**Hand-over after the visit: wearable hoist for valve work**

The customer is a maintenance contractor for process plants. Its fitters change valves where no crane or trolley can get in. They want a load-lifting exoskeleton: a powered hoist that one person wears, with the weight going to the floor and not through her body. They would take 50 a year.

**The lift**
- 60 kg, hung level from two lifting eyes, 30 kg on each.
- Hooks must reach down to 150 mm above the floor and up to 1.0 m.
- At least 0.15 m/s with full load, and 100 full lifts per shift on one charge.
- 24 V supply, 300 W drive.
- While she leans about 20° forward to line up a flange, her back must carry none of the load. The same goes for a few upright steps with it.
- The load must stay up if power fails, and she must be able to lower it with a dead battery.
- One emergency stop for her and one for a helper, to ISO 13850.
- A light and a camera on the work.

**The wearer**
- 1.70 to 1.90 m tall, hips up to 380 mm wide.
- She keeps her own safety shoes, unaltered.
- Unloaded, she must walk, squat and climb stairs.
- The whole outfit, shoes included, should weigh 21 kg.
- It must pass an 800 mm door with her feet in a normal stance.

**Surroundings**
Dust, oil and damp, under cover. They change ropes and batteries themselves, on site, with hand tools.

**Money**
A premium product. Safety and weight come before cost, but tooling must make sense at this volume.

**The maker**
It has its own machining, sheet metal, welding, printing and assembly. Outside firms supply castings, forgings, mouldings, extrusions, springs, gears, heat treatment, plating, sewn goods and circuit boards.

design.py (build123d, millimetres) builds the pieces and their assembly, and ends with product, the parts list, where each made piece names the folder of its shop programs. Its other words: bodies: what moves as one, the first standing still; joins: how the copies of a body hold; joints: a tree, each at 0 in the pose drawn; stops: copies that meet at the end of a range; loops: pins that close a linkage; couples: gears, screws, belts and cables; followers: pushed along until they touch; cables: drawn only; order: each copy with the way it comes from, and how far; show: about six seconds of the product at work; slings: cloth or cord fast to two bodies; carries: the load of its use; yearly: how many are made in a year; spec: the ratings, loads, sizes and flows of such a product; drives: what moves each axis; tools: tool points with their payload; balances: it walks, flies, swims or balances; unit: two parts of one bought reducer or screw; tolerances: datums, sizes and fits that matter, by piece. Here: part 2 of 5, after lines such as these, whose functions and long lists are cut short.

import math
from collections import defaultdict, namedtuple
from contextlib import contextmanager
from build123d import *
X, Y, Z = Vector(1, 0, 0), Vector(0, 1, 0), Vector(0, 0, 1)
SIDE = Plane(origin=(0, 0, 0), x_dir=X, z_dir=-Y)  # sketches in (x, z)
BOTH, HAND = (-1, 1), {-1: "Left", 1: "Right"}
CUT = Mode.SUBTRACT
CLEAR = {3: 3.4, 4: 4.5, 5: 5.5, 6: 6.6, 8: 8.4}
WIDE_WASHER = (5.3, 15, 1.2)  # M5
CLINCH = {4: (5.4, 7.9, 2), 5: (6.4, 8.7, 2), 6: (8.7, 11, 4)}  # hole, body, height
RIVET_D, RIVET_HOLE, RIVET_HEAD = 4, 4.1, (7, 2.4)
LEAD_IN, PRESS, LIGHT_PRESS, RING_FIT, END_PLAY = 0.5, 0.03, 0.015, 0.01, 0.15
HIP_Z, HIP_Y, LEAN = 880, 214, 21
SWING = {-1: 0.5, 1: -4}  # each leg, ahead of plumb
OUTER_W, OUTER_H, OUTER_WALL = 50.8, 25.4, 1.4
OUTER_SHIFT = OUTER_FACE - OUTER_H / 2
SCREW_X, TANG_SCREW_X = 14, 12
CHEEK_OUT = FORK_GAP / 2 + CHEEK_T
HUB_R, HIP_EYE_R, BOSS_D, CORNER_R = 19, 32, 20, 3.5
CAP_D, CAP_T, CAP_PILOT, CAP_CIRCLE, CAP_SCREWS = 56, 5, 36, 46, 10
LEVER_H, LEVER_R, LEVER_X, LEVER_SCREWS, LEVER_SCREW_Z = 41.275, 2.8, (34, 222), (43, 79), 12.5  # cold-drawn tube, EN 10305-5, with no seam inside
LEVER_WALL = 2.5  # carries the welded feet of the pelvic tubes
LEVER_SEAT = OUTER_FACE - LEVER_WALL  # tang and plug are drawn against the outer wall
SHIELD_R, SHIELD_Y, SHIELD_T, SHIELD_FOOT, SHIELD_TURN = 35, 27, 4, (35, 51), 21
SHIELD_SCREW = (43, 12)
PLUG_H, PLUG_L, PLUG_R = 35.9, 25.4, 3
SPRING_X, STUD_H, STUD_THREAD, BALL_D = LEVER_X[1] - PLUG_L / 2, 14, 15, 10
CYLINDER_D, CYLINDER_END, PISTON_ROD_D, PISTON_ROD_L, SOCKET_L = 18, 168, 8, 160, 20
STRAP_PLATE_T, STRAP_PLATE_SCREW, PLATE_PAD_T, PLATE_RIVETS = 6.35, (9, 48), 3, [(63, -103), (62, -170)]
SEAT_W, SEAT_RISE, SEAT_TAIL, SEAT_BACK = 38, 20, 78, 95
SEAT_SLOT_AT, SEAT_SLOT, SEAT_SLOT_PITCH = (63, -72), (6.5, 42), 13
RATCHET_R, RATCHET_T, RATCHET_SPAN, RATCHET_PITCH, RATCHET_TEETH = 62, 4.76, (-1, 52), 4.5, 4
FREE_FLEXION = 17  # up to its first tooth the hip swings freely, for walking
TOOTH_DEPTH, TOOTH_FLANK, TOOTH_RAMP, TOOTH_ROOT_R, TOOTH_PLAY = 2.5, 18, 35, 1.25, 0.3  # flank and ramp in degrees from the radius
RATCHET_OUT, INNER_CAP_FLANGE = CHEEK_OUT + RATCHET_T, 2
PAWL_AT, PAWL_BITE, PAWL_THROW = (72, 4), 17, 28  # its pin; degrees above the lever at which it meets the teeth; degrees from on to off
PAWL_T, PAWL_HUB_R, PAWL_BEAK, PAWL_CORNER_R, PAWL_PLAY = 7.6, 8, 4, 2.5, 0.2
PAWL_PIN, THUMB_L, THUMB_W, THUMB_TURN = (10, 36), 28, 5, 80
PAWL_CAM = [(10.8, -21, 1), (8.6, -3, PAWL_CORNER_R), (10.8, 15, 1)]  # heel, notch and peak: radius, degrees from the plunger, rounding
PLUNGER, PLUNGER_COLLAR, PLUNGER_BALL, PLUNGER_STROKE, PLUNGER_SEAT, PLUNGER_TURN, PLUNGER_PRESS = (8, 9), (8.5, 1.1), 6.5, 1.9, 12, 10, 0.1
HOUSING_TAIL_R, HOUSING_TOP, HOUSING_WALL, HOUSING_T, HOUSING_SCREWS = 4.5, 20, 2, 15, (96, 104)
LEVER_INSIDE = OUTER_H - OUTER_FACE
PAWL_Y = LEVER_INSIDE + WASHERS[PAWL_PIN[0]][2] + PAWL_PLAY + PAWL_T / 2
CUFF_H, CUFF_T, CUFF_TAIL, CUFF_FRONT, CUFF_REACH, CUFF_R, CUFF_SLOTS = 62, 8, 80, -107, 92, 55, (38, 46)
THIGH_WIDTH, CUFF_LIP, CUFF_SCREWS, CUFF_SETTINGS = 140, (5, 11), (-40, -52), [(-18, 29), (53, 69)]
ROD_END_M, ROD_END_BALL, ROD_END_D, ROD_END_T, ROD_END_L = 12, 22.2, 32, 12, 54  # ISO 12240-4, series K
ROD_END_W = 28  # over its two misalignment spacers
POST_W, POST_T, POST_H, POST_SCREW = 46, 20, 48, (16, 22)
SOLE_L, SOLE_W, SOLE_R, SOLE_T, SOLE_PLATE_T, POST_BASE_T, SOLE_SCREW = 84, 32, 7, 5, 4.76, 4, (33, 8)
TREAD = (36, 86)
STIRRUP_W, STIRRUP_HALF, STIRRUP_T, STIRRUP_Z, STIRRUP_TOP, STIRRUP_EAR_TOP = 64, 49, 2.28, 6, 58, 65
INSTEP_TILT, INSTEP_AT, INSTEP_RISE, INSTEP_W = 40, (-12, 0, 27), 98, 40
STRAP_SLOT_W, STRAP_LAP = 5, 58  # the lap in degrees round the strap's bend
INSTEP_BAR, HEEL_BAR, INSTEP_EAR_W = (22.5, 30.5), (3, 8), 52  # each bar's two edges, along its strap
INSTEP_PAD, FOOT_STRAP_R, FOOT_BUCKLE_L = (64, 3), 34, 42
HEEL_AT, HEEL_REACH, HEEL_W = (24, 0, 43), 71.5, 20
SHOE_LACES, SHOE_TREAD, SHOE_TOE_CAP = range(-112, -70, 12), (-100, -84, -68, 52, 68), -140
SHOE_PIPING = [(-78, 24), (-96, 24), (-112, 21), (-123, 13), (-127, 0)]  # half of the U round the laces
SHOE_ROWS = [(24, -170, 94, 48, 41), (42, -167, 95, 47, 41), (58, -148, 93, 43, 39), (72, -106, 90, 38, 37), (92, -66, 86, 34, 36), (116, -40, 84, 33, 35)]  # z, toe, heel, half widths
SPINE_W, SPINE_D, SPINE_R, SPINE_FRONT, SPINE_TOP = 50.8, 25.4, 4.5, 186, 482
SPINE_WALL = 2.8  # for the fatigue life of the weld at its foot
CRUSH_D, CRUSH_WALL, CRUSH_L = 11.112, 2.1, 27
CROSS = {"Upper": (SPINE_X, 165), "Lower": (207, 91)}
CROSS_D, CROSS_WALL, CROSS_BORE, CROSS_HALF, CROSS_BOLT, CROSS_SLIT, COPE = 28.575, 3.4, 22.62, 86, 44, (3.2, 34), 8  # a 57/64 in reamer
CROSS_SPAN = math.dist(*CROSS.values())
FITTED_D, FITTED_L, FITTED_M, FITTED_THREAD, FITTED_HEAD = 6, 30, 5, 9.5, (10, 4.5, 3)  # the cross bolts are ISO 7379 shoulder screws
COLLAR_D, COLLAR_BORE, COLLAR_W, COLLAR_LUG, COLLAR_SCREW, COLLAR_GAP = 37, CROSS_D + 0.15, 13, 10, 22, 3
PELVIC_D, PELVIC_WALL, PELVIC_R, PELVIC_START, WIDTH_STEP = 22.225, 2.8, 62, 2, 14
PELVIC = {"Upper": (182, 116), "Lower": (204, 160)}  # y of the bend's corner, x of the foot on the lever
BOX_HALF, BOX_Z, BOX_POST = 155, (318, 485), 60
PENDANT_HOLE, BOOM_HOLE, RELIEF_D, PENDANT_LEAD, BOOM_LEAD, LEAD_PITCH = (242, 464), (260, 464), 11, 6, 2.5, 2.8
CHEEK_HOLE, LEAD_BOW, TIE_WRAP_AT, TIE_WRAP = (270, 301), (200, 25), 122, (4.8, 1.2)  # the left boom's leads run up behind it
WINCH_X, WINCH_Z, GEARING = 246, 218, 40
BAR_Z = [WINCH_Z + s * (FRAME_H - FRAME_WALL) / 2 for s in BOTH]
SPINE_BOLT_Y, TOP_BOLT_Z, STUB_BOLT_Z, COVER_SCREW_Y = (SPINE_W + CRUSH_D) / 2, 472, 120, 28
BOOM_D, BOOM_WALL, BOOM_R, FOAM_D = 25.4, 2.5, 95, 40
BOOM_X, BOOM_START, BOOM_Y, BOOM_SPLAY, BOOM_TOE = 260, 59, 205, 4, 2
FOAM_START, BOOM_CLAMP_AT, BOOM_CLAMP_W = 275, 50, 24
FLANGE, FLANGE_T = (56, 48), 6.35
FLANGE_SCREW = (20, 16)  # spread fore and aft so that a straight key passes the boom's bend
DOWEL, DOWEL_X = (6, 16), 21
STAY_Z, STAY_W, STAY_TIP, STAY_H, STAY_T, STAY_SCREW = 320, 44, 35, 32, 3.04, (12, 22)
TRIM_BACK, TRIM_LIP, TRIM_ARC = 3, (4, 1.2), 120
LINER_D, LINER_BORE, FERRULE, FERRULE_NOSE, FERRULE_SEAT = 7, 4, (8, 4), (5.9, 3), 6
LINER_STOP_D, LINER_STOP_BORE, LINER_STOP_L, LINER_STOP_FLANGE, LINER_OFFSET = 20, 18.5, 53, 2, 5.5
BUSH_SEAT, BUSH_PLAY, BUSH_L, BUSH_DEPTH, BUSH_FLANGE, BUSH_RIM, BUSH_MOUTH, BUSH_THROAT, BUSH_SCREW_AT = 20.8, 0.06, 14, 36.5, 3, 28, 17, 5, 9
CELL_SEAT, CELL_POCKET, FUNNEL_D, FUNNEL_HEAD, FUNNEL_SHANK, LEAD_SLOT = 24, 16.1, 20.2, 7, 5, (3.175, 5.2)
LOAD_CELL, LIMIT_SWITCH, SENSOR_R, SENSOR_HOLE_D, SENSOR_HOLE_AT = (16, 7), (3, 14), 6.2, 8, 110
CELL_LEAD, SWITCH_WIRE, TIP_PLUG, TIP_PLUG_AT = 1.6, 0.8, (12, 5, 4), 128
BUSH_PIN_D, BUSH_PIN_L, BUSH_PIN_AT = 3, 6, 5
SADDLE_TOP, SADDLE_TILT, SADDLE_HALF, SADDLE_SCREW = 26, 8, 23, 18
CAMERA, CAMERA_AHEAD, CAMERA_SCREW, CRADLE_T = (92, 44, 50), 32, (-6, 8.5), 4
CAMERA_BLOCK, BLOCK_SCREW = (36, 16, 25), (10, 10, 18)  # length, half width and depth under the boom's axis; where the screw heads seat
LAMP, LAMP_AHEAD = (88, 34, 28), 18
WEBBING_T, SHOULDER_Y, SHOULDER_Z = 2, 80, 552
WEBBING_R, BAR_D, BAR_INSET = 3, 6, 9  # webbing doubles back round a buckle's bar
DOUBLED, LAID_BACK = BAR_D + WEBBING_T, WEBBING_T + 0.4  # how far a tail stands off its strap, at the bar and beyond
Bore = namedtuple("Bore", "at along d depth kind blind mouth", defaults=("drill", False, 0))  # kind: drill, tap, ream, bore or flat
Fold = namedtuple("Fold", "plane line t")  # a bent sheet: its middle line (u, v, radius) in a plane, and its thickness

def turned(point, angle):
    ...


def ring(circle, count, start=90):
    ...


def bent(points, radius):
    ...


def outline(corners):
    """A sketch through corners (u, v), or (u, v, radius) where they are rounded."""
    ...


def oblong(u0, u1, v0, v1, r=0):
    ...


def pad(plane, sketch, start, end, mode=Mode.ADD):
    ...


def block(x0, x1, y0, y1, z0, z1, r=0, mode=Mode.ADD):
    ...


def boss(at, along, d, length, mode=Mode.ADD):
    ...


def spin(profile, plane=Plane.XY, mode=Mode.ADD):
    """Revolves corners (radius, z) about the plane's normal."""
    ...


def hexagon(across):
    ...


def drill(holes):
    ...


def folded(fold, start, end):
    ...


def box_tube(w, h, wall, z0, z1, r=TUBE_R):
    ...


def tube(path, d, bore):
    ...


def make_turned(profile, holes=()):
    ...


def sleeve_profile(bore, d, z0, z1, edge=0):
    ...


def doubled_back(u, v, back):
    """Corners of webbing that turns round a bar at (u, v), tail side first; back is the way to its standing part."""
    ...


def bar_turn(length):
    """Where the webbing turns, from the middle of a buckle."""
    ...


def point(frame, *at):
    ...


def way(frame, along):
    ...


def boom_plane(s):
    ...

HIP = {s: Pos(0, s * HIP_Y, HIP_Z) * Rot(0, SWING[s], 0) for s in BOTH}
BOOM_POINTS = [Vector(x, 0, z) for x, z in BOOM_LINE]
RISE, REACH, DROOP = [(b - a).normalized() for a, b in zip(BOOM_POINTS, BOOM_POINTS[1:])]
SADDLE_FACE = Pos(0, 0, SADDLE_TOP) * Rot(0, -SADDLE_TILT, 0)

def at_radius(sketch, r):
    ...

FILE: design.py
def cuff_line(offset, t, tail=CUFF_TAIL):
    """A band round the front of the thigh, offset outward from the cuff's middle."""
    y = offset - CUFF_T / 2
    return Fold(Plane.XY, [(tail, y), (CUFF_FRONT - offset, y, CUFF_R + offset), (CUFF_FRONT - offset, -CUFF_REACH)], t)


CUFF_SCREW_Y = (WEBBING_T + DOUBLED) / 2


def make_thigh_cuff():
    (lip, rise), start = CUFF_LIP, -OUTER_W / 2 - 3
    with BuildPart() as part:
        folded(cuff_line(0, CUFF_T), -CUFF_H / 2, CUFF_H / 2)
        fillet(part.edges().filter_by(Axis.Y).group_by(Axis.X)[-1], 5)
        for z in (-CUFF_H / 2, CUFF_H / 2 - lip):  # lips keep the strap on, and rise to carry its two screws
            folded(cuff_line(CUFF_T / 2 + 2, 4, start), z, z + lip)
            pad(Plane.XY, [(start, 0), (start, rise), (-58, rise, 30), (-88, -8.5), (-52, -4)], z, z + lip)
        block(start - lip, start, 0, rise, -CUFF_H / 2, CUFF_H / 2)
        for x in CUFF_SLOTS:  # for 50 mm webbing
            pad(SIDE, oblong(x - 2, x + 2, -26, 26, 1), 0, CUFF_T, CUT)
        for ends in CUFF_SETTINGS:  # fore-and-aft setting
            pad(SIDE, oblong(*ends, -CLEAR[5] / 2, CLEAR[5] / 2, CLEAR[5] / 2), 0, CUFF_T, CUT)
        drill([Bore((x, CUFF_SCREW_Y, CUFF_H / 2), -Z, CLEAR[4], CUFF_H) for x in CUFF_SCREWS])
    return part.part


CUFF_PAD = cuff_line(-CUFF_T / 2 - 2.5, 5, CUFF_SLOTS[0] - 5)
STRAP_OFF = (CUFF_T + WEBBING_T) / 2
THIGH_LOOP = [(-90.4, -9.9), (-64, WEBBING_T / 2 + DOUBLED, 20), *doubled_back(CUFF_SCREWS[0] + WEBBING_R, WEBBING_T / 2, -1)[1:]]
THIGH_STRAP = Fold(Plane.XY, [*THIGH_LOOP, (CUFF_FRONT - STRAP_OFF, WEBBING_T / 2, CUFF_R + STRAP_OFF), (CUFF_FRONT - STRAP_OFF, -THIGH_WIDTH - 10, 56),
                              (CUFF_SLOTS[0], -THIGH_WIDTH - 10, 80), (CUFF_SLOTS[0], 1.3, 3), (CUFF_SLOTS[1], 1.3, 3), (CUFF_SLOTS[1], -11, 6),
                              (CUFF_SLOTS[0] + 2.4, -24, 6), (CUFF_SLOTS[0] + 2.4, -64)], WEBBING_T)


def make_cuff_pad():
    with BuildPart() as part:
        folded(CUFF_PAD, -CUFF_H / 2, CUFF_H / 2)
        drill([Bore((s * SCREW_X, -CUFF_T, 0), -Y, WIDE_WASHER[1] + 1, CUFF_PAD.t) for s in BOTH])
    return part.part


def make_band(fold, width):
    with BuildPart() as part:
        folded(fold, -width / 2, width / 2)
    return part.part


def make_thigh_strap():
    """Its sewn loop hangs on the cuff's two screws; it goes round the thigh, through the slots, and back onto itself."""
    # The hook-and-loop tape that closes it is not drawn
    return make_band(THIGH_STRAP, 50)


STRAP_PLATE_HOLES = [Bore((x, STRAP_PLATE_T / 2, z), -Y, d, STRAP_PLATE_T) for places, d in (
    (PLATE_RIVETS, RIVET_HOLE), ([(s * STRAP_PLATE_SCREW[0], -STRAP_PLATE_SCREW[1]) for s in BOTH], CLEAR[4])) for x, z in places]
PLATE_TIP = [(42, -125, 30), (56, -180, 6), (69, -180, 6), (92, -120, 40)]
SEAT_SLOTS = Pos(SEAT_SLOT_AT[0], 0, SEAT_SLOT_AT[1]) * Rot(0, -SEAT_RISE, 0)


def make_strap_plate():
    """Hangs behind the hip yoke; its two slots are the seat strap's adjuster."""
    w, length = SEAT_SLOT
    with BuildPart() as part:
        pad(SIDE, [(-16, -39, 3), (-16, -55, 3), (42, -55, 8), *PLATE_TIP, (97, -46, 10), (88, -28, 8), (58, -28, 8), (38, -39, 12)], -STRAP_PLATE_T / 2, STRAP_PLATE_T / 2)
        for x in (0, SEAT_SLOT_PITCH):
            pad(Plane(SEAT_SLOTS * SIDE.location), oblong(x - w / 2, x + w / 2, -length / 2, length / 2, 1), -STRAP_PLATE_T, STRAP_PLATE_T, CUT)
        drill(STRAP_PLATE_HOLES)
    return part.part


def make_plate_pad():
    """Keeps the strap plate's edges off the thigh."""
    with BuildPart() as part:
        pad(SIDE, [(42, -95, 4), *PLATE_TIP, (93, -95, 4)], -PLATE_PAD_T / 2, PLATE_PAD_T / 2)
        drill([Bore((x, PLATE_PAD_T / 2, z), -Y, RIVET_HOLE, PLATE_PAD_T) for x, z in PLATE_RIVETS])
    return part.part


SEAT_PLANE = Plane(Pos(0, 0, HIP_Z) * Rot(0, sum(SWING.values()) / 2, 0) * SEAT_SLOTS)


def seat_side(s):
    """The tail, the turn round the bar between the slots, and the standing part, which lies on the tail."""
    slot = SEAT_PLANE.to_local_coords((HIP[s] * SEAT_SLOTS).position).X
    outside, tail = HIP_Y - CHEEK_OUT + WEBBING_T / 2, HIP_Y - CHEEK_OUT - STRAP_PLATE_T - WEBBING_T / 2
    corners = [(SEAT_TAIL, tail, 0), (SEAT_SLOT_PITCH, tail, WEBBING_R), (SEAT_SLOT_PITCH, outside, WEBBING_R), (0, outside, WEBBING_R), (0, tail - LAID_BACK, WEBBING_R), (44, tail - LAID_BACK, 20)]
    return [(slot + x, s * y, r) for x, y, r in corners] + [(SEAT_BACK, s * 130, 70)]


SEAT_STRAP = Fold(SEAT_PLANE, seat_side(-1) + seat_side(1)[::-1], WEBBING_T)


def make_seat_strap():
    """Passes behind the wearer from one strap plate to the other, and is drawn up by its tails."""
    # The hook-and-loop tape that holds each tail is not drawn
    return make_band(SEAT_STRAP, SEAT_W)


# ---------------------------------------------------------------- feet

POST_Z, SOLE_SCREWS = SOLE_T + SOLE_PLATE_T, [(s * SOLE_SCREW[0], SOLE_SCREW[1]) for s in BOTH]
SOLE = oblong(-SOLE_L / 2, SOLE_L / 2, -POST_T / 2, SOLE_W - POST_T / 2, SOLE_R)
POST_HOLES = ([Bore((0, 0, POST_H), -Z, ROD_END_M, 25, "tap", True)] + [Bore((s * POST_SCREW[0], POST_T / 2, POST_SCREW[1]), -Y, CLEAR[5], POST_T) for s in BOTH]
              + [Bore((x, y, POST_Z), Z, CLEAR[4], POST_BASE_T) for x, y in SOLE_SCREWS])


def make_foot_post():
    """Takes the leg's load to the floor beside the shoe, through the sole under its base."""
    root, r = POST_Z + POST_BASE_T, CORNER_R
    half = [(POST_W / 2 + r, POST_Z, 0), (POST_W / 2 + r, root, 0), (POST_W / 2, root, r), (POST_W / 2, 30, 6), (11, POST_H, 3)]
    with BuildPart() as part:
        pad(SIDE, half + [(-x, z, r) for x, z, r in half[::-1]], -POST_T / 2, POST_T / 2)
        pad(Plane.XY, SOLE, POST_Z, POST_Z + POST_BASE_T)
        drill(POST_HOLES)
    return part.part


SOLE_PLATE_HOLES = [Bore((x, y, SOLE_PLATE_T), -Z, 4, SOLE_PLATE_T, "tap") for x, y in SOLE_SCREWS]


def make_sole_plate():
    with BuildPart() as part:
        pad(Plane.XY, SOLE, 0, SOLE_PLATE_T)
        drill(SOLE_PLATE_HOLES)
    return part.part


def make_post_sole():
    """Bonded under its plate, and changed with it by two screws: 0.3 MPa with all the load on one leg."""
    with BuildPart() as part:
        pad(Plane.XY, SOLE, 0, SOLE_T)
    return part.part


def make_stirrup_tread():
    """Grips on stair edges and rungs."""
    with BuildPart() as part:
        block(-TREAD[0] / 2, TREAD[0] / 2, -TREAD[1] / 2, TREAD[1] / 2, 0, SOLE_T, 4)
    return part.part


def channel(plane, half, base, tip, t, r):
    """A U of sheet by its outer sizes: base at v = base, legs to v = tip, inside radius r."""
    u, v = half - t / 2, base + t / 2
    return Fold(plane, [(-u, tip), (-u, v, r + t / 2), (u, v, r + t / 2), (u, tip)], t)


STIRRUP = channel(Plane.YZ, STIRRUP_HALF + STIRRUP_T, STIRRUP_Z, STIRRUP_EAR_TOP, STIRRUP_T, 3.5)


def make_stirrup():
    """Passes under the arch of the wearer's own shoe. Each strap is sewn round a bar; the instep strap's sees 190 MPa at 880 N."""
    w, ear, top = STIRRUP_W / 2, INSTEP_EAR_W / 2, INSTEP_BAR[1]
    low, front, rear = (point(INSTEP, x, 0, z) for x, z in ((-ear, 10), (-ear, top), (ear, top)))
    root = rear.X + (rear.Z - STIRRUP_TOP) * math.tan(math.radians(INSTEP_TILT))
    with BuildPart() as part:
        folded(STIRRUP, front.X, w)
        pad(SIDE, [(-w, 0), (w, 0), (w, STIRRUP_TOP, 5), (root, STIRRUP_TOP, 4), (rear.X, rear.Z, 8), (front.X, front.Z, 8), (low.X, low.Z, 4), (-w, low.Z, 2)], -60, 60, Mode.INTERSECT)
        for strap, webbing, (edge, _) in ((INSTEP, INSTEP_W, INSTEP_BAR), (HEEL, HEEL_W, HEEL_BAR)):
            pad(Plane(strap * SIDE.location), oblong(-webbing / 2 - 1, webbing / 2 + 1, edge - STRAP_SLOT_W, edge, 1), -60, 60, CUT)
        drill([Bore((k * POST_SCREW[0], 60, POST_SCREW[1]), -Y, CLINCH[5][0], 120) for k in BOTH])
    return part.part


INSTEP = Pos(INSTEP_AT) * Rot(0, -INSTEP_TILT, 0)
HEEL = Pos(HEEL_AT) * Rot(0, 90, 0)
STRAP_SIDE = STIRRUP_HALF - WEBBING_T / 2


def foot_strap(bar, reach):
    """One of two halves. One end goes out through the stirrup's slot and back onto itself, where it is box-stitched; the other runs through the buckle."""
    top, r, outside, under = reach + WEBBING_T / 2, FOOT_STRAP_R + LAID_BACK, STRAP_SIDE + DOUBLED, bar[0] - WEBBING_R
    bend, (y, z) = top - FOOT_STRAP_R, turned((r, 2), STRAP_LAP)
    loop = [(STRAP_SIDE - FOOT_STRAP_R + y, bend + z), (STRAP_SIDE + LAID_BACK, bend + r * math.tan(math.radians(STRAP_LAP / 2)), r), (STRAP_SIDE + LAID_BACK, bar[1] + 10, 10),
            (outside, bar[0] + 4, 6), (outside, under, WEBBING_R), (STRAP_SIDE, under, WEBBING_R)]
    return Fold(Plane.YZ, [*loop, (STRAP_SIDE, top, FOOT_STRAP_R), *doubled_back(bar_turn(FOOT_BUCKLE_L), top, 1)[:0:-1], (28, top + DOUBLED, 10), (52, top - 14)], WEBBING_T)


INSTEP_STRAP, HEEL_STRAP = foot_strap(INSTEP_BAR, INSTEP_RISE), foot_strap(HEEL_BAR, HEEL_REACH)
INSTEP_CUSHION = Fold(Plane.YZ, [(s * (STIRRUP_HALF - WEBBING_T - INSTEP_PAD[1] / 2), INSTEP_RISE - INSTEP_PAD[1] / 2 - drop, FOOT_STRAP_R - (WEBBING_T + INSTEP_PAD[1]) / 2)
                                 for s in BOTH for drop in (0, 33)[::s]], INSTEP_PAD[1])


def make_instep_strap():
    return make_band(INSTEP_STRAP, INSTEP_W)


def make_heel_strap():
    return make_band(HEEL_STRAP, HEEL_W)


def make_instep_pad():
    return make_band(INSTEP_CUSHION, INSTEP_PAD[0])


def last(z, toe, heel, fore, aft, inset=0):
    """The shoe's outline at one height."""
    toe, heel, fore, aft = toe + inset, heel - inset, fore - inset, aft - inset
    half = [(0.05, 0.56 * fore), (0.16, 0.88 * fore), (0.34, fore), (0.6, aft), (0.84, 0.94 * aft), (0.96, 0.56 * aft)]
    points = [(0, 0), *half, (1, 0), *((f, -y) for f, y in half[::-1])]
    return Face(Wire([Edge.make_spline([Vector(toe + f * (heel - toe), y, z) for f, y in points], periodic=True, parameters=list(range(len(points) + 1)))]))


def make_work_shoe():
    """The wearer's own, unaltered."""
    welt, *sizes = SHOE_ROWS[0]
    with BuildPart() as part:
        loft([last(*row) for row in SHOE_ROWS])
        upper = part.faces().sort_by(SortBy.AREA)[-1]
        for x in SHOE_LACES:
            crossing = [upper.find_intersection_points(Axis((x + y / 5, y, 200), -Z))[0][0] + Z * rise for y, rise in ((-17, -1), (0, 1), (17, -1))]
            tube(Edge.make_three_point_arc(*crossing), 4, 0)
        seam = [upper.find_intersection_points(Axis((SHOE_TOE_CAP, *turned((100, 0), a)) + Z * welt, (0, *turned((-1, 0), a))))[0][0] for a in range(6, 175, 14)]
        tube(Edge.make_spline(seam), 2.5, 0)
        piping = [upper.find_intersection_points(Axis((x, y, 200), -Z))[0][0] for x, y in [*SHOE_PIPING, *((x, -y) for x, y in SHOE_PIPING[-2::-1])]]
        tube(Edge.make_spline(piping), 2.5, 0)
        extrude(last(0, *sizes, -2), welt, dir=Z)
        pad(SIDE, [(sizes[0] - 3, 0), (sizes[0] + 60, 0), (sizes[0] - 3, 12)], -60, 60, CUT)  # toe spring
        for x in SHOE_TREAD:
            block(x - 2, x + 2, -60, 60, 0, 3, mode=CUT)
        loft([last(welt + 1, -104, 84, 32, 32), last(*SHOE_ROWS[-1], 5)], mode=CUT)
        breast, arch = STIRRUP_W / 2 + 1, STIRRUP_Z + STIRRUP_T
        pad(SIDE, [(-62, 0), (-breast - 5, arch, 25), (breast, arch), (breast, 0)], -60, 60, CUT)
    return part.part


def make_rod_end():
    with BuildPart() as part:
        boss((0, -ROD_END_T / 2, 0), Y, ROD_END_D, ROD_END_T)
        chamfer(part.edges().filter_by(GeomType.CIRCLE), 1)
        spin([(0, -ROD_END_L), (ROD_END_M / 2, -ROD_END_L), (ROD_END_M / 2, -ROD_END_D / 2 - 3), (4.8, 1 - ROD_END_D / 2), (0, 1 - ROD_END_D / 2)])
        Sphere(ROD_END_BALL / 2 + 0.03, rotation=(90, 0, 0), mode=CUT)
    return part.part


def make_rod_end_ball():
    with BuildPart() as part:
        Sphere(ROD_END_BALL / 2)
        for s in BOTH:  # misalignment spacers
            spin([(0, 0), (6.25, 0), (6.25, s * (ROD_END_W / 2 - 3)), (8, s * (ROD_END_W / 2 - 1)), (8, s * ROD_END_W / 2), (0, s * ROD_END_W / 2)])
        Cylinder(5.05, ROD_END_W, mode=CUT)
    return part.part


# ---------------------------------------------------------------- back frame

SPINE_BOLTS = [(s * SPINE_BOLT_Y, z) for z in (*BAR_Z, TOP_BOLT_Z) for s in BOTH]
STUB_BOLTS = [(s * SPINE_BOLT_Y, STUB_BOLT_Z) for s in BOTH]
SPINE_L = SPINE_TOP - CROSS["Upper"][1]


def coped(end, sleeves):
    box_tube(SPINE_D, SPINE_W, SPINE_WALL, COPE, end, SPINE_R)
    for z in sleeves:
        boss((0, -SPINE_W, z), Y, CROSS_D, 2 * SPINE_W, CUT)


def make_spine():
    with BuildPart() as part:
        coped(SPINE_L, [0])
    return part.part


def make_spine_plug():
    x, y = SPINE_D / 2, SPINE_W / 2
    with BuildPart() as part:
        block(-x, x, -y, y, 0, 3, SPINE_R)
        chamfer(part.edges().group_by(Axis.Z)[-1], 1)
        box_tube(SPINE_D - 2 * SPINE_WALL, SPINE_W - 2 * SPINE_WALL, 2, -12, 0, SPINE_R - SPINE_WALL)
    return part.part


def make_crush_tube():
    """Welded along a side wall of spine or stub: its bolt clamps solid metal, and the loaded faces have no holes."""
    return make_turned(sleeve_profile(CRUSH_D - 2 * CRUSH_WALL, CRUSH_D, 0, CRUSH_L))


def make_spine_stub():
    with BuildPart() as part:
        coped(CROSS_SPAN - COPE, [0, CROSS_SPAN])
    return part.part


CROSS_HOLES = [Bore((0, s * CROSS_BOLT, CROSS_D / 2), -Z, FITTED_D, CROSS_D, "ream") for s in BOTH]


def make_cross_sleeve():
    """Reamed after welding. The pelvic tubes slide in it to set the hip width; fitted bolts keep them from turning, and collars squeeze its slit ends."""
    w, length = CROSS_SLIT
    with BuildPart() as part:
        spin(sleeve_profile(CROSS_BORE, CROSS_D, -CROSS_HALF, CROSS_HALF), SIDE)
        for s in BOTH:
            block(-w / 2, w / 2, s * (CROSS_HALF - length), s * (CROSS_HALF + w), 0, CROSS_D, w / 2, CUT)
        drill(CROSS_HOLES)
    return part.part


COLLAR_HOLES = [Bore((COLLAR_SCREW, COLLAR_LUG, 0), -Y, CLEAR[5], COLLAR_LUG - COLLAR_GAP / 2), Bore((COLLAR_SCREW, -COLLAR_LUG, 0), Y, 5, COLLAR_LUG - COLLAR_GAP / 2, "tap")]


def make_sleeve_collar():
    with BuildPart() as part:
        with BuildSketch() as plan:
            Circle(COLLAR_D / 2)
            add(outline(oblong(0, COLLAR_SCREW + 6, -COLLAR_LUG, COLLAR_LUG, 1)))
            fillet([v for v in at_radius(plan, COLLAR_D / 2) if v.X > 0], CORNER_R)
            Circle(COLLAR_BORE / 2, mode=CUT)
            add(outline(oblong(0, COLLAR_D, -COLLAR_GAP / 2, COLLAR_GAP / 2)), mode=CUT)
        extrude(amount=COLLAR_W / 2, both=True)
        drill(COLLAR_HOLES)
    return part.part


def pelvic_line(level, s, extra):
    x, z = CROSS[level]
    corner, foot = Vector(0, s * PELVIC[level][0], 0), Vector(PELVIC[level][1] - x, s * (HIP_Y + OUTER_SHIFT), LEVER_H / 2 - z)
    return [Vector(0, s * PELVIC_START, 0), corner, foot + (foot - corner).normalized() * extra]


def pelvic_holes(s):
    return [Bore((0, s * (CROSS_BOLT - k * WIDTH_STEP), PELVIC_D / 2), -Z, FITTED_D, PELVIC_D, "ream") for k in range(3)]  # three hip widths


def make_pelvic_tube(level, s):
    with BuildPart() as part:
        tube(bent(pelvic_line(level, s, PELVIC_D), PELVIC_R), PELVIC_D, PELVIC_D - 2 * PELVIC_WALL)
        split(bisect_by=Plane.XY.offset(LEVER_H / 2 - CROSS[level][1]), keep=Keep.TOP)  # mitred onto the lever
        drill(pelvic_holes(s))
    return part.part


LEVER_HOLES = ([Bore((x, OUTER_H / 2, s * LEVER_SCREW_Z), -Y, CLEAR[5], LEVER_WALL) for x in LEVER_SCREWS for s in BOTH]
               + [Bore((x, -OUTER_H / 2, 0), Y, 3, LEVER_WALL, "tap") for x in HOUSING_SCREWS]
               + [Bore((PAWL_AT[0], -OUTER_H / 2, 0), Y, PAWL_PIN[0] + 2 * PAWL_AT[1] + 1, LEVER_WALL)]  # clears the pawl's pin with the lever either way up
               + [Bore((SPRING_X, OUTER_H / 2, 0), -Y, CLEAR[8], LEVER_WALL)])
PLUG_HOLES = [Bore((0, LEVER_SEAT, 0), -Y, 8, 2 * LEVER_SEAT, "tap")]


def make_hip_lever():
    y, z = OUTER_H / 2, LEVER_H / 2
    with BuildPart() as part:
        pad(Plane.YZ, oblong(-y, y, -z, z, LEVER_R), *LEVER_X)
        pad(Plane.YZ, oblong(LEVER_WALL - y, y - LEVER_WALL, LEVER_WALL - z, z - LEVER_WALL, LEVER_R - LEVER_WALL), *LEVER_X, CUT)
        drill(LEVER_HOLES)
    return part.part

def make_hip_shield():
    """Keeps clothing out of the hip pivot; its foot stands on the ratchet."""
    with BuildPart() as part:
        r, z = SHIELD_R, LEVER_H / 2 - 1
        pad(SIDE, [(-r, -r, r - 1), (r, -r, 12), (SHIELD_FOOT[1], -z), (SHIELD_FOOT[1], z), (r, r, 12), (-r, r, r - 1)], SHIELD_Y, SHIELD_Y + SHIELD_T)
        pad(SIDE, oblong(*SHIELD_FOOT, -z, z, 3), RATCHET_OUT, SHIELD_Y)
        drill([Bore((SHIELD_SCREW[0], -SHIELD_Y - SHIELD_T, s * SHIELD_SCREW[1]), Y, d, depth) for s in BOTH for d, depth in ((CLEAR[5], SHIELD_Y), (10.5, SHIELD_T))])
    return part.part


def make_lever_plug():
    with BuildPart() as part:
        pad(Plane.YZ, oblong(-LEVER_SEAT, LEVER_SEAT, -PLUG_H / 2, PLUG_H / 2, PLUG_R), -PLUG_L / 2, PLUG_L / 2)
        drill(PLUG_HOLES)
    return part.part


def make_ball_socket():
    """A gas spring's end: along x, open toward -z."""
    with BuildPart() as part:
        spin([(0, -4), (7.5, -4), (7.5, 7.5, 6), (0, 7.5)])
        boss((5.5, 0, 0), X, 7.9, 4)
        boss((9, 0, 0), X, 11, SOCKET_L - 9)
        Sphere(BALL_D / 2 + 0.03, mode=CUT)
    return part.part


def make_gas_spring_cylinder():
    with BuildPart() as part:
        spin([(0, SOCKET_L), (CYLINDER_D / 2, SOCKET_L, 3), (CYLINDER_D / 2, CYLINDER_END, 2), (0, CYLINDER_END)], Plane.YZ)
        boss((30, 0, 0), X, PISTON_ROD_D + 0.1, CYLINDER_END, CUT)
        spin(oblong(CYLINDER_D / 2 - 0.8, CYLINDER_D, CYLINDER_END - 19, CYLINDER_END - 15, 2), Plane.YZ, CUT)  # crimp behind the seal
    return part.part


def make_gas_spring_rod():
    with BuildPart() as part:
        boss((SOCKET_L, 0, 0), X, PISTON_ROD_D, PISTON_ROD_L - SOCKET_L)
    return part.part


def make_ball_stud():
    with BuildPart() as part:
        pad(Plane.XY, hexagon(13), 0, 4)
        spin([(0, -STUD_THREAD), (3.4, -STUD_THREAD), (4, 0.6 - STUD_THREAD), (4, 4), (2.7, 8), (2.7, STUD_H), (0, STUD_H)])
        with Locations((0, 0, STUD_H)):
            Sphere(BALL_D / 2)
    return part.part


# ---------------------------------------------------------------- hip ratchet

RATCHET_HOLES = ([Bore((0, -RATCHET_T / 2, 0), Y, CAP_PILOT, RATCHET_T, "bore")] + [Bore((x, RATCHET_T / 2, z), -Y, CLEAR[4], RATCHET_T) for x, z in ring(CAP_CIRCLE, CAP_SCREWS)]
                 + [Bore((x, RATCHET_T / 2, z), -Y, 5, RATCHET_T, "tap") for s in BOTH for x, z in [turned((SHIELD_SCREW[0], s * SHIELD_SCREW[1]), SHIELD_TURN)]])
RATCHET_GAPS = [PAWL_BITE + FREE_FLEXION + k * RATCHET_PITCH for k in range(RATCHET_TEETH)]
PAWL_HOLES = [Bore((0, PAWL_T / 2, 0), -Y, PAWL_PIN[0] + PAWL_PLAY, PAWL_T, "ream")]
CAM_CORNERS = [(*turned((r, 0), PLUNGER_TURN + a), rounding) for r, a, rounding in PAWL_CAM]
CAM_NOTCH, CAM_PEAK = (Vector(turned((r, 0), a)) for r, a, _ in PAWL_CAM[1:])
CAM_NORMAL = (CAM_PEAK - CAM_NOTCH).normalized().cross(Z)
BALL_AT, BALL_FLUSH = (CAM_PEAK.dot(CAM_NORMAL) + PLUNGER_BALL / 2) / CAM_NORMAL.X, PLUNGER_SEAT - PLUNGER_COLLAR[1] + PLUNGER_BALL / 2


def tooth_gap(angle, rise, play=0):
    """Corners of a gap, or with no play of the pawl's beak: down the holding flank, along the root and up the ramp."""
    root, sides = RATCHET_R - TOOTH_DEPTH, []
    for k, lean, wider in ((1, TOOTH_FLANK, play), (-1, TOOTH_RAMP, 0)):
        foot = TOOTH_ROOT_R * math.tan(math.radians(90 - lean) / 2) + wider
        sides += [(root + rise, k * (foot + rise * math.tan(math.radians(lean))), 0), (root, k * foot, TOOTH_ROOT_R)][::k]
    return [(*turned(corner, angle), corner[2]) for corner in sides]


def make_hip_ratchet():
    """Turns with the thigh. Its teeth take the payload's forward moment into the leg; under the first one the rim is plain, for walking."""
    flare = math.degrees(math.acos(CAP_D / 2 / RATCHET_R))
    low, high = RATCHET_SPAN
    with BuildPart() as part:
        with BuildSketch(mode=Mode.PRIVATE) as side:
            add(outline([(0, 0), *(turned((2 * RATCHET_R, 0), a) for a in (RATCHET_GAPS[0], 90))]))
            Circle(RATCHET_R, mode=Mode.INTERSECT)
            Circle(RATCHET_R - TOOTH_DEPTH)
            sector = [(CAP_D / 2, low - flare), (RATCHET_R, low), (1.5 * RATCHET_R, (low + high) / 2), (RATCHET_R, high), (CAP_D / 2, high + flare)]
            add(outline([turned((r, 0), a) for r, a in sector]), mode=Mode.INTERSECT)
            Circle(CAP_D / 2)
            for a in RATCHET_GAPS:
                add(outline(tooth_gap(a, TOOTH_DEPTH + 1, TOOTH_PLAY)), mode=CUT)
        pad(SIDE, side.sketch, -RATCHET_T / 2, RATCHET_T / 2)
        drill(RATCHET_HOLES)
    return part.part


def make_hip_pawl():
    """The load draws its beak into the teeth. The plunger's ball presses it on from one side of the cam's peak, and keeps it off from the other."""
    beak = [(x - PAWL_AT[0], z - PAWL_AT[1], r or PAWL_CORNER_R) for x, z, r in tooth_gap(PAWL_BITE, PAWL_BEAK)]
    hub = [(*turned((PAWL_HUB_R / math.cos(math.radians(half)), 0), a), PAWL_HUB_R) for a, half in ((230, 40), (297, 25))]
    thumb = [(PAWL_HUB_R + 2, 0, PAWL_CORNER_R), (THUMB_L, 0, 2), (THUMB_L, THUMB_W, 2), (THUMB_L - 2 * THUMB_W, THUMB_W, PAWL_CORNER_R)]
    with BuildPart() as part:
        pad(SIDE, [*beak, *hub, *CAM_CORNERS, *((*turned(c, THUMB_TURN), c[2]) for c in thumb)], -PAWL_T / 2, PAWL_T / 2)
        drill(PAWL_HOLES)
    return part.part


def from_pin(corner, angle):
    return tuple(Vector(PAWL_AT) + Vector(turned(corner, angle)))[:2]


def plunger_hole(s):
    x, z = from_pin((PLUNGER_SEAT, 0), PLUNGER_TURN)
    return Bore((x, -s * PAWL_Y, z), X.rotate(Axis.Y, -PLUNGER_TURN), PLUNGER[0] - PLUNGER_PRESS, PLUNGER[1], blind=True)


def make_pawl_housing(s):
    """Carries the plunger, stops the pawl at off, and shuts in pawl and pin."""
    off, outside = THUMB_TURN - PAWL_THROW, LEVER_INSIDE + HOUSING_T
    under, lid = -PLUNGER[0] / 2 - HOUSING_WALL, PAWL_Y + PLUNGER_COLLAR[0] / 2 + PAWL_PLAY
    rise, tail = HOUSING_TOP - PAWL_AT[1], HOUSING_SCREWS[1] + HOUSING_TAIL_R
    foot = [from_pin((PLUNGER_SEAT, under), PLUNGER_TURN), (HOUSING_SCREWS[0] - 3, -HOUSING_TAIL_R, 4), (tail, -HOUSING_TAIL_R, HOUSING_TAIL_R),
            (tail, 2 * HOUSING_TAIL_R, HOUSING_TAIL_R), (PAWL_AT[0] + rise / math.tan(math.radians(off)), HOUSING_TOP, 1),
            from_pin((PLUNGER_SEAT, PLUNGER_SEAT * math.tan(math.radians(off - PLUNGER_TURN))), PLUNGER_TURN)]
    front = [(*turned((RATCHET_R - 5, 0), PAWL_BITE + a), 2) for a in (7, -21)]
    with BuildPart() as part:
        pad(SIDE, foot, LEVER_INSIDE, outside)
        pad(SIDE, [foot[0], foot[-1], (PAWL_AT[0], front[0][1], 4), *front, (PAWL_AT[0], front[1][1], 8)], lid, outside)
        drill([Bore((PAWL_AT[0], -lid, PAWL_AT[1]), -Y, PAWL_PIN[0] + PAWL_PLAY, PAWL_PIN[1] - LEVER_SEAT + PAWL_PLAY - lid, "flat", True, PAWL_PIN[0] + 1), plunger_hole(1)])
        drill([Bore((x, -outside, 0), Y, CLEAR[3], HOUSING_T) for x in HOUSING_SCREWS])
        if s < 0:
            mirror(about=Plane.XZ, mode=Mode.REPLACE)
    return part.part


def make_pawl_pin():
    return make_turned(sleeve_profile(0, PAWL_PIN[0], 0, PAWL_PIN[1], LEAD_IN))


def make_spring_plunger():
    """Stands on its collar; the ball comes out toward -z."""
    (d, length), (collar, t), bore = PLUNGER, PLUNGER_COLLAR, PLUNGER_BALL + 0.1
    return make_turned([(bore / 2, -t), (collar / 2, -t), (collar / 2, 0), (d / 2, 0), (d / 2, length - t, LEAD_IN), (0, length - t), (0, length - t - 1), (bore / 2, length - t - 1)])


def make_plunger_ball():
    with BuildPart() as part:
        Sphere(PLUNGER_BALL / 2)
    return part.part


# ---------------------------------------------------------------- booms

def boom_line(s):
    return [Vector(BOOM_X, s * BOOM_START, WINCH_Z), *(point(boom_plane(s), *p) for p in BOOM_POINTS)]


def boom_ends(s):
    """Root and tip: +z points out of the tube, +x to the pin."""
    return [Plane(boom_line(s)[0], x_dir=Z * -s, z_dir=Y * -s).location, boom_plane(s) * Plane(BOOM_POINTS[-1], x_dir=Y, z_dir=DROOP).location]


def boom_holes(s):
    """A seat at each end, with a pin hole at the root and two screw holes at the tip; the sensor leads' hole lies near the tip, where the boom is lightly stressed."""
    above, (root, tip) = Y.cross(REACH), boom_ends(s)
    across = [Bore(point(end, k * BOOM_D / 2, 0, -at), way(end, X * -k), d, BOOM_WALL + 1) for end, k, at, d in [(root, 1, BUSH_PIN_AT, BUSH_PIN_D), *((tip, k, BUSH_SCREW_AT, 4.3) for k in BOTH)]]
    seats = [Bore(end.position, way(end, -Z), BUSH_SEAT, depth + 2, "ream") for end, depth in ((root, BUSH_L), (tip, BUSH_DEPTH + FUNNEL_HEAD))]
    return across + seats + [Bore(point(boom_plane(s), *(BOOM_POINTS[2] - REACH * SENSOR_HOLE_AT + above * (BOOM_D / 2))), way(boom_plane(s), -above), SENSOR_HOLE_D, BOOM_WALL + 2)]


def make_boom(s):
    with BuildPart() as part:
        tube(bent(boom_line(s), BOOM_R), BOOM_D, BOOM_D - 2 * BOOM_WALL)
        drill(boom_holes(s))
    return part.part


CELL_AT = CELL_SEAT + LOAD_CELL[1]  # its inner face, from the boom's tip


def liner_ends(s):
    root, tip = boom_ends(s)
    return [root * Pos(-LINER_OFFSET, 0, -LINER_STOP_L), tip * Pos(0, 0, -CELL_AT)]


def liner_line(s):
    line, (root, tip), riser = boom_line(s), liner_ends(s), way(boom_plane(s), RISE)
    return [root.position, line[1] + riser * (s * LINER_OFFSET / riser.Z), *line[2:-1], tip.position]


def make_rope_liner(s):
    """A Bowden conduit: it carries the rope's pull endwise, from the liner stop at the root to the load cell at the tip."""
    (d, length), (nose, reach), mouth = FERRULE, FERRULE_NOSE, LINER_BORE / 2 + 0.2
    with BuildPart() as part:
        tube(bent(liner_line(s), BOOM_R), LINER_D, LINER_BORE)
        for end in liner_ends(s):
            spin([(mouth, -length), (d / 2, -length), (d / 2, 0), (nose / 2, 0), (nose / 2, reach - 2 * LEAD_IN), (nose / 2 - LEAD_IN, reach), (mouth, reach)], Plane(end))
    return part.part


STOP_SEAT_R, STOP_FLOOR = (BUSH_SEAT - BUSH_PLAY) / 2, FERRULE_NOSE[1] - LINER_STOP_L
LINER_STOP_OUTSIDE = [(LINER_STOP_D / 2 - LEAD_IN, -LINER_STOP_L), (LINER_STOP_D / 2, LEAD_IN - LINER_STOP_L), (LINER_STOP_D / 2, -BUSH_L), (STOP_SEAT_R, 1 - BUSH_L), (STOP_SEAT_R, 0),
                      (12.5, 0), (12.5, LINER_STOP_FLANGE)]
LINER_STOP_INSIDE = [(0, STOP_FLOOR), (LINER_STOP_BORE / 2, STOP_FLOOR), (LINER_STOP_BORE / 2, LINER_STOP_FLANGE - 1), (LINER_STOP_BORE / 2 + 1, LINER_STOP_FLANGE)]
LINER_STOP_HOLES = [Bore((-LINER_OFFSET, 0, -LINER_STOP_L), Z, FERRULE_SEAT + 0.1, FERRULE_NOSE[1], mouth=FERRULE_SEAT + 0.7), Bore((STOP_SEAT_R, 0, -BUSH_PIN_AT), -X, BUSH_PIN_D, 2)]


def make_liner_stop():
    """Holds the liner's mouth 110 from the drum and level with its own section, so the fleet angle stays within 2.3 degrees."""
    # It is set on the liner's nose while that still stands out of the boom, and pushes the liner home
    return make_turned([(0, -LINER_STOP_L), *LINER_STOP_OUTSIDE, *LINER_STOP_INSIDE[::-1]], LINER_STOP_HOLES)


BUSH_R, POCKET_R = (BUSH_SEAT - BUSH_PLAY) / 2, CELL_POCKET / 2
BUSH_OUTSIDE = [(FUNNEL_D / 2, -BUSH_DEPTH), (FUNNEL_D / 2, -BUSH_L - 3), (BUSH_R, -BUSH_L - 2), (BUSH_R, 0), (BUSH_RIM / 2, 0), (BUSH_RIM / 2, BUSH_FLANGE - 1), (BUSH_RIM / 2 - 1, BUSH_FLANGE)]
BUSH_INSIDE = [(POCKET_R + LEAD_IN, -BUSH_DEPTH), (POCKET_R, LEAD_IN - BUSH_DEPTH), (POCKET_R, -CELL_SEAT), (FERRULE_SEAT / 2, -CELL_SEAT), (FERRULE_SEAT / 2, -BUSH_THROAT - 0.36),
               (LINER_BORE / 2, -BUSH_THROAT), (LINER_BORE / 2, BUSH_FLANGE, (BUSH_MOUTH - LINER_BORE) / 2)]
BUSH_HOLES = [*(Bore((k * BUSH_R, 0, -BUSH_SCREW_AT), X * -k, 4, BUSH_R - 2, "tap") for k in BOTH), Bore((0, -SENSOR_R, -CELL_SEAT), Z, LIMIT_SWITCH[0] + 0.1, CELL_SEAT, blind=True)]
FUNNEL_R = POCKET_R + 0.04
FUNNEL_OUTSIDE = [(FUNNEL_R - LEAD_IN, FUNNEL_SHANK), (FUNNEL_R, FUNNEL_SHANK - 2 * LEAD_IN), (FUNNEL_R, 0), (FUNNEL_D / 2, 0), (FUNNEL_D / 2, -FUNNEL_HEAD)]
FUNNEL_INSIDE = [(FUNNEL_D / 2 - 0.5, -FUNNEL_HEAD), (FERRULE[0] / 2 + 0.15, 1), (FERRULE[0] / 2 + 0.15, FUNNEL_SHANK)]


def lead_slot(z0, z1):
    w, floor = LEAD_SLOT
    pad(SIDE, oblong(-w / 2, w / 2, z0 - w, z1 + w / 2, w / 2), floor, BUSH_SEAT, CUT)


def make_rope_bush():
    """A bell mouth for the rope, and the body of the tip's cartridge: limit switch, load cell and funnel go into it on the bench.

    It slides into the boom, is held by two screws under the foam, and is pulled out by its rim. The switch's lead passes the cell in the slot.
    """
    with BuildPart() as part:
        spin(BUSH_OUTSIDE + BUSH_INSIDE[::-1])
        drill(BUSH_HOLES)
        lead_slot(-BUSH_DEPTH, -LIMIT_SWITCH[1])
    return part.part


def make_liner_funnel():
    """Shuts the load cell in with 0.5 to spare, and leads the liner's nose into it from anywhere in the boom's bore."""
    with BuildPart() as part:
        spin(FUNNEL_OUTSIDE + FUNNEL_INSIDE)
        lead_slot(-FUNNEL_HEAD, FUNNEL_SHANK + 1)
    return part.part


def make_tip_plug():
    """Joins both sensors to the boom's lead under the end of the foam; its free half passes the boom's hole."""
    length, w, h = TIP_PLUG
    with BuildPart() as part:
        pad(Plane.YZ, oblong(-w / 2, w / 2, 0, h, 0.8), 0, length)
    return part.part


def make_load_cell():
    return make_turned(sleeve_profile(FERRULE_SEAT, LOAD_CELL[0], 0, LOAD_CELL[1]))


def make_limit_switch():
    return make_turned(sleeve_profile(0, LIMIT_SWITCH[0], 0, LIMIT_SWITCH[1]))


FOAM_LINE = [RISE * FOAM_START, BOOM_POINTS[1], BOOM_POINTS[2] - REACH * (BOOM_CLAMP_AT + BOOM_CLAMP_W / 2 + 14)]
FOAM_CABLE = BOOM_D / 2 + 2.8  # two leads run under the foam, outside the bend


def make_long_sleeve():
    path = bent(FOAM_LINE, BOOM_R)
    with BuildPart() as part:
        with BuildSketch(Plane(FOAM_LINE[0], x_dir=Y.cross(RISE), z_dir=RISE)):
            Circle(FOAM_D / 2)
            Circle(BOOM_D / 2, mode=CUT)
            add(outline(oblong(0, FOAM_CABLE + 1.8, -TIP_PLUG[1] - 0.6, TIP_PLUG[1] + 0.6, 1.5)), mode=CUT)
        sweep(path=path)
    return part.part


def make_tip_sleeve():
    """Each sleeve is glued at its rear end only; the front end rolls back off the bush's screws or the plug."""
    with BuildPart() as part:
        tube(bent([BOOM_POINTS[2] - REACH * (BOOM_CLAMP_AT - BOOM_CLAMP_W / 2), *BOOM_POINTS[2:]], BOOM_R), FOAM_D, BOOM_D)
        spin(sleeve_profile(0, BOOM_D + 5, -BUSH_SCREW_AT - 4.5, 4.5 - BUSH_SCREW_AT), Plane(BOOM_POINTS[-1], z_dir=DROOP), CUT)  # where it gives over the screw heads
    return part.part


def make_cable_tie():
    """Round the boom and its two leads, which lie toward +x."""
    (w, t), r = TIE_WRAP, BOOM_D / 2
    with BuildPart() as part:
        with BuildSketch():
            for out, mode in ((t, Mode.ADD), (0, CUT)):
                Circle(r + out, mode=mode)
                add(outline([(0, 0), turned((r + out, 0), -43), (r + BOOM_LEAD + out, -2.3 - 0.4 * out), (r + BOOM_LEAD + out, 2.3 + 0.4 * out), turned((r + out, 0), 43)]), mode=mode)
        extrude(amount=w / 2, both=True)
        block(r + BOOM_LEAD + t / 2, r + BOOM_LEAD + 5, -3, 3, -w / 2 - 1.2, w / 2 + 1.2, 1)
    return part.part


FLANGE_SCREWS = [(a * FLANGE_SCREW[0], b * FLANGE_SCREW[1]) for a in BOTH for b in BOTH]
FLANGE_DOWELS = [Bore((s * DOWEL_X, 0, 0), Z, DOWEL[0] + 0.03, FLANGE_T, "ream") for s in BOTH]


def make_boom_flange():
    """Two dowels carry the boom's torque, four screws its bending."""
    with BuildPart() as part:
        block(-FLANGE[0] / 2, FLANGE[0] / 2, -FLANGE[1] / 2, FLANGE[1] / 2, 0, FLANGE_T, 8)
        drill([Bore((0, 0, 0), Z, BOOM_D + 0.3, FLANGE_T)] + [Bore((x, y, 0), Z, CLEAR[6], FLANGE_T) for x, y in FLANGE_SCREWS] + FLANGE_DOWELS)
    return part.part


RISER = way(boom_plane(1), RISE)
STAY_SEAT = boom_plane(1).position + RISER * ((STAY_Z + STAY_T / 2 - WINCH_Z) / RISER.Z)
STAY_REACH = STAY_SEAT.Y - BOX_HALF
STAY = Fold(Plane.YZ, [(STAY_T / 2, STAY_H), (STAY_T / 2, STAY_T / 2, 4 + STAY_T / 2), (STAY_REACH - 7, STAY_T / 2)], STAY_T)


def make_boom_stay():
    """Props the wing of the upper box against the boom, through rubber, so that the loaded boom flexes without straining the box."""
    w = STAY_W / 2
    with BuildPart() as part:
        folded(STAY, -w, w)
        pad(Plane.XY, [(-w, -1), (w, -1), (w, 12), (STAY_TIP / 2, STAY_REACH - 7), (-STAY_TIP / 2, STAY_REACH - 7), (-w, 12)], -1, STAY_H, Mode.INTERSECT)
        boss((0, STAY_REACH, -1), Z, BOOM_D + 2 * TRIM_BACK, STAY_T + 2, CUT)
        drill([Bore((s * STAY_SCREW[0], 0, STAY_SCREW[1]), Y, 5.5, STAY_T) for s in BOTH])
    return part.part


def make_stay_trim():
    r, (reach, lip) = BOOM_D / 2, TRIM_LIP
    with BuildPart() as part:
        with BuildSketch(SIDE.rotated((0, 0, -90 - TRIM_ARC / 2))):
            add(outline(oblong(r, r + TRIM_BACK + reach, -lip, STAY_T + lip, 1)))
            add(outline(oblong(r + TRIM_BACK, BOOM_D, 0, STAY_T)), mode=CUT)
        revolve(axis=Axis.Z, revolution_arc=TRIM_ARC)
    return part.part


def make_clamp_saddle():
    """Upper half of the boom clamp; the lamp sits on its sloping top."""
    w = BOOM_CLAMP_W / 2
    with BuildPart() as part:
        pad(Plane.YZ, [(-SADDLE_HALF, 1), (SADDLE_HALF, 1), (SADDLE_HALF, 12, 4), (15, 21, 3), (15, 40), (-15, 40), (-15, 21, 3), (-SADDLE_HALF, 12, 4)], -w, w)
        split(bisect_by=Plane(SADDLE_FACE), keep=Keep.BOTTOM)
        boss((-w, 0, 0), X, BOOM_D, 2 * w, CUT)
        down = way(SADDLE_FACE, -Z)
        drill([Bore((0, s * SADDLE_SCREW, 1), Z, 3.3, 11) for s in BOTH])  # pilots for tapping screws
        drill([Bore(SADDLE_FACE.position, down, CLEAR[4], 20), Bore(SADDLE_FACE.position + down * 8, down, 8.5, 12)])
    return part.part


def make_clamp_cap():
    w = BOOM_CLAMP_W / 2
    with BuildPart() as part:
        pad(Plane.YZ, [(-SADDLE_HALF, -1), (-SADDLE_HALF, -9, 2), (-14, -9), (-14, -18, 8), (14, -18, 8), (14, -9), (SADDLE_HALF, -9, 2), (SADDLE_HALF, -1)], -w, w)
        boss((-w, 0, 0), X, BOOM_D, 2 * w, CUT)
        drill([Bore((0, s * SADDLE_SCREW, -1), -Z, CLEAR[4], 8) for s in BOTH])
    return part.part


def make_camera_block(side):
    """Two halves that two cross screws draw onto the left boom; the inner one, side 1, carries the camera."""
    (length, half, depth), (x, head, z), start, down = CAMERA_BLOCK, BLOCK_SCREW, -BOOM_CLAMP_W / 2, way(SADDLE_FACE, -Z)
    with BuildPart() as part:
        pad(Plane.YZ, [(side, -depth), (side * half, -depth, 3), (side * half, 40), (side, 40)], start, start + length)
        split(bisect_by=Plane(SADDLE_FACE).offset(0.2 * (side - 1)), keep=Keep.BOTTOM)
        boss((start, 0, 0), X, BOOM_D, length, CUT)
        block(x + 5, start + length, -4, 4, 0, 40, mode=CUT)  # way for the camera's lead
        if side > 0:
            top = point(SADDLE_FACE, *CAMERA_SCREW, 0)
            drill([Bore((x, 1, k * z), Y, 3.3, 11) for k in BOTH] + [Bore(top, down, CLEAR[4], 20), Bore(top + down * 8, down, 8.5, 50)])
        else:
            drill([Bore((x, -half, k * z), Y, d, deep) for k in BOTH for d, deep in ((CLEAR[4], half), (8.6, half - head))])
    return part.part


def make_camera_cradle():
    length, w = CAMERA[0] / 2, CAMERA[1] / 2
    front = -CAMERA_AHEAD - length
    with BuildPart() as part:
        block(front - 3.2, length - CAMERA_AHEAD, -w - 3.2, w + 3.2, 0, CRADLE_T, 5)
        block(front - 3.2, front - 0.2, 4 - w, w - 4, CRADLE_T, CRADLE_T + 6, 1)  # front lip
        for s in BOTH:
            for x in (-CAMERA_AHEAD - 14, 34 - CAMERA_AHEAD):  # claws that keep the case from turning, each on a lug
                block(x - 6, x + 6, s * (w + 0.2), s * (w + 3.2), CRADLE_T, CRADLE_T + 11, 1)
                block(x - 6, x + 6, s * (w + 0.2), s * (w + 8), 0, CRADLE_T + 2, 1)
        drill([Bore((*CAMERA_SCREW, 0), Z, CLEAR[4], CRADLE_T)])
    return part.part


def make_camera():
    length, w, h = CAMERA
    front = -CAMERA_AHEAD - length / 2
    with BuildPart() as part:
        block(front, front + length, -w / 2, w / 2, 0, h)
        fillet(part.edges(), 6)
        pad(Plane.YZ, oblong(-w / 2 - 1.5, w / 2 + 1.5, 1, h + 1.5, 7), front + 8, front + 13)  # door seal
        spin([(0, 1), (12, 1), (13, 6), (15, 6), (15, -2), (0, -2)], Plane((front, 0, h - 22), z_dir=-X))  # lens port
        block(front + 30, front + 78, -8, 8, h, h + 3, 3)  # latch
        for s in BOTH:
            block(front + 18, front + length - 8, s * 12, s * 14.5, h, h + 1.5, 1)  # ribs
            pad(SIDE, oblong(front + 19, front + length - 9, 20, h - 9, 3), s * (w / 2 - 1), s * w, CUT)  # side window
            pad(SIDE, oblong(front + 19, front + length - 9, 13, 16, 1), s * (w / 2 - 1), s * (w / 2 + 1))  # rail
        boss((front + 21, 0, h), Z, 8, 3)  # shutter button
        drill([Bore((*CAMERA_SCREW, 0), Z, 4, 10)])
    return part.part


def make_lamp():
    length, w, h = LAMP
    front = -LAMP_AHEAD - length / 2
    half = [(w / 2 - 6, 0), (w / 2, 6), (w / 2, h - 6), (w / 2 - 6, h)]
    with BuildPart() as part:
        pad(Plane.YZ, half + [(-y, z) for y, z in half[::-1]], front, front + length)
        chamfer(part.edges().group_by(Axis.X)[-1], 3)
        pad(SIDE, [(front, 0), (front + 7, 0), (front, h - 4)], -w, w, CUT)  # peak
        spin([(0, 0), (11, 0), (11, 7), (4, 16), (0, 16)], Plane((front, 0, h / 2), z_dir=X), CUT)  # reflector
        block(front + 44, front + 58, -5, 5, h, h + 1, 3)  # button
        for s in BOTH:
            pad(SIDE, oblong(front + 12, front + length - 10, h / 2 + 2, h / 2 + 4, 0.9), s * (w / 2 - 0.8), s * w, CUT)  # flute
        pad(Plane.YZ, outline(oblong(-w, w, -1, h + 1)) - outline(oblong(0.6 - w / 2, w / 2 - 0.6, 0.6, h - 0.6, 11)), front + 8, front + 8.8, CUT)  # bezel's seam
        for s in BOTH:  # ribs that straddle the saddle
            block(s * (BOOM_CLAMP_W / 2 + 0.5), s * (BOOM_CLAMP_W / 2 + 3), -9, 9, -2.5, 0)
        drill([Bore((0, 0, 0), Z, 4, 10)])
    return part.part
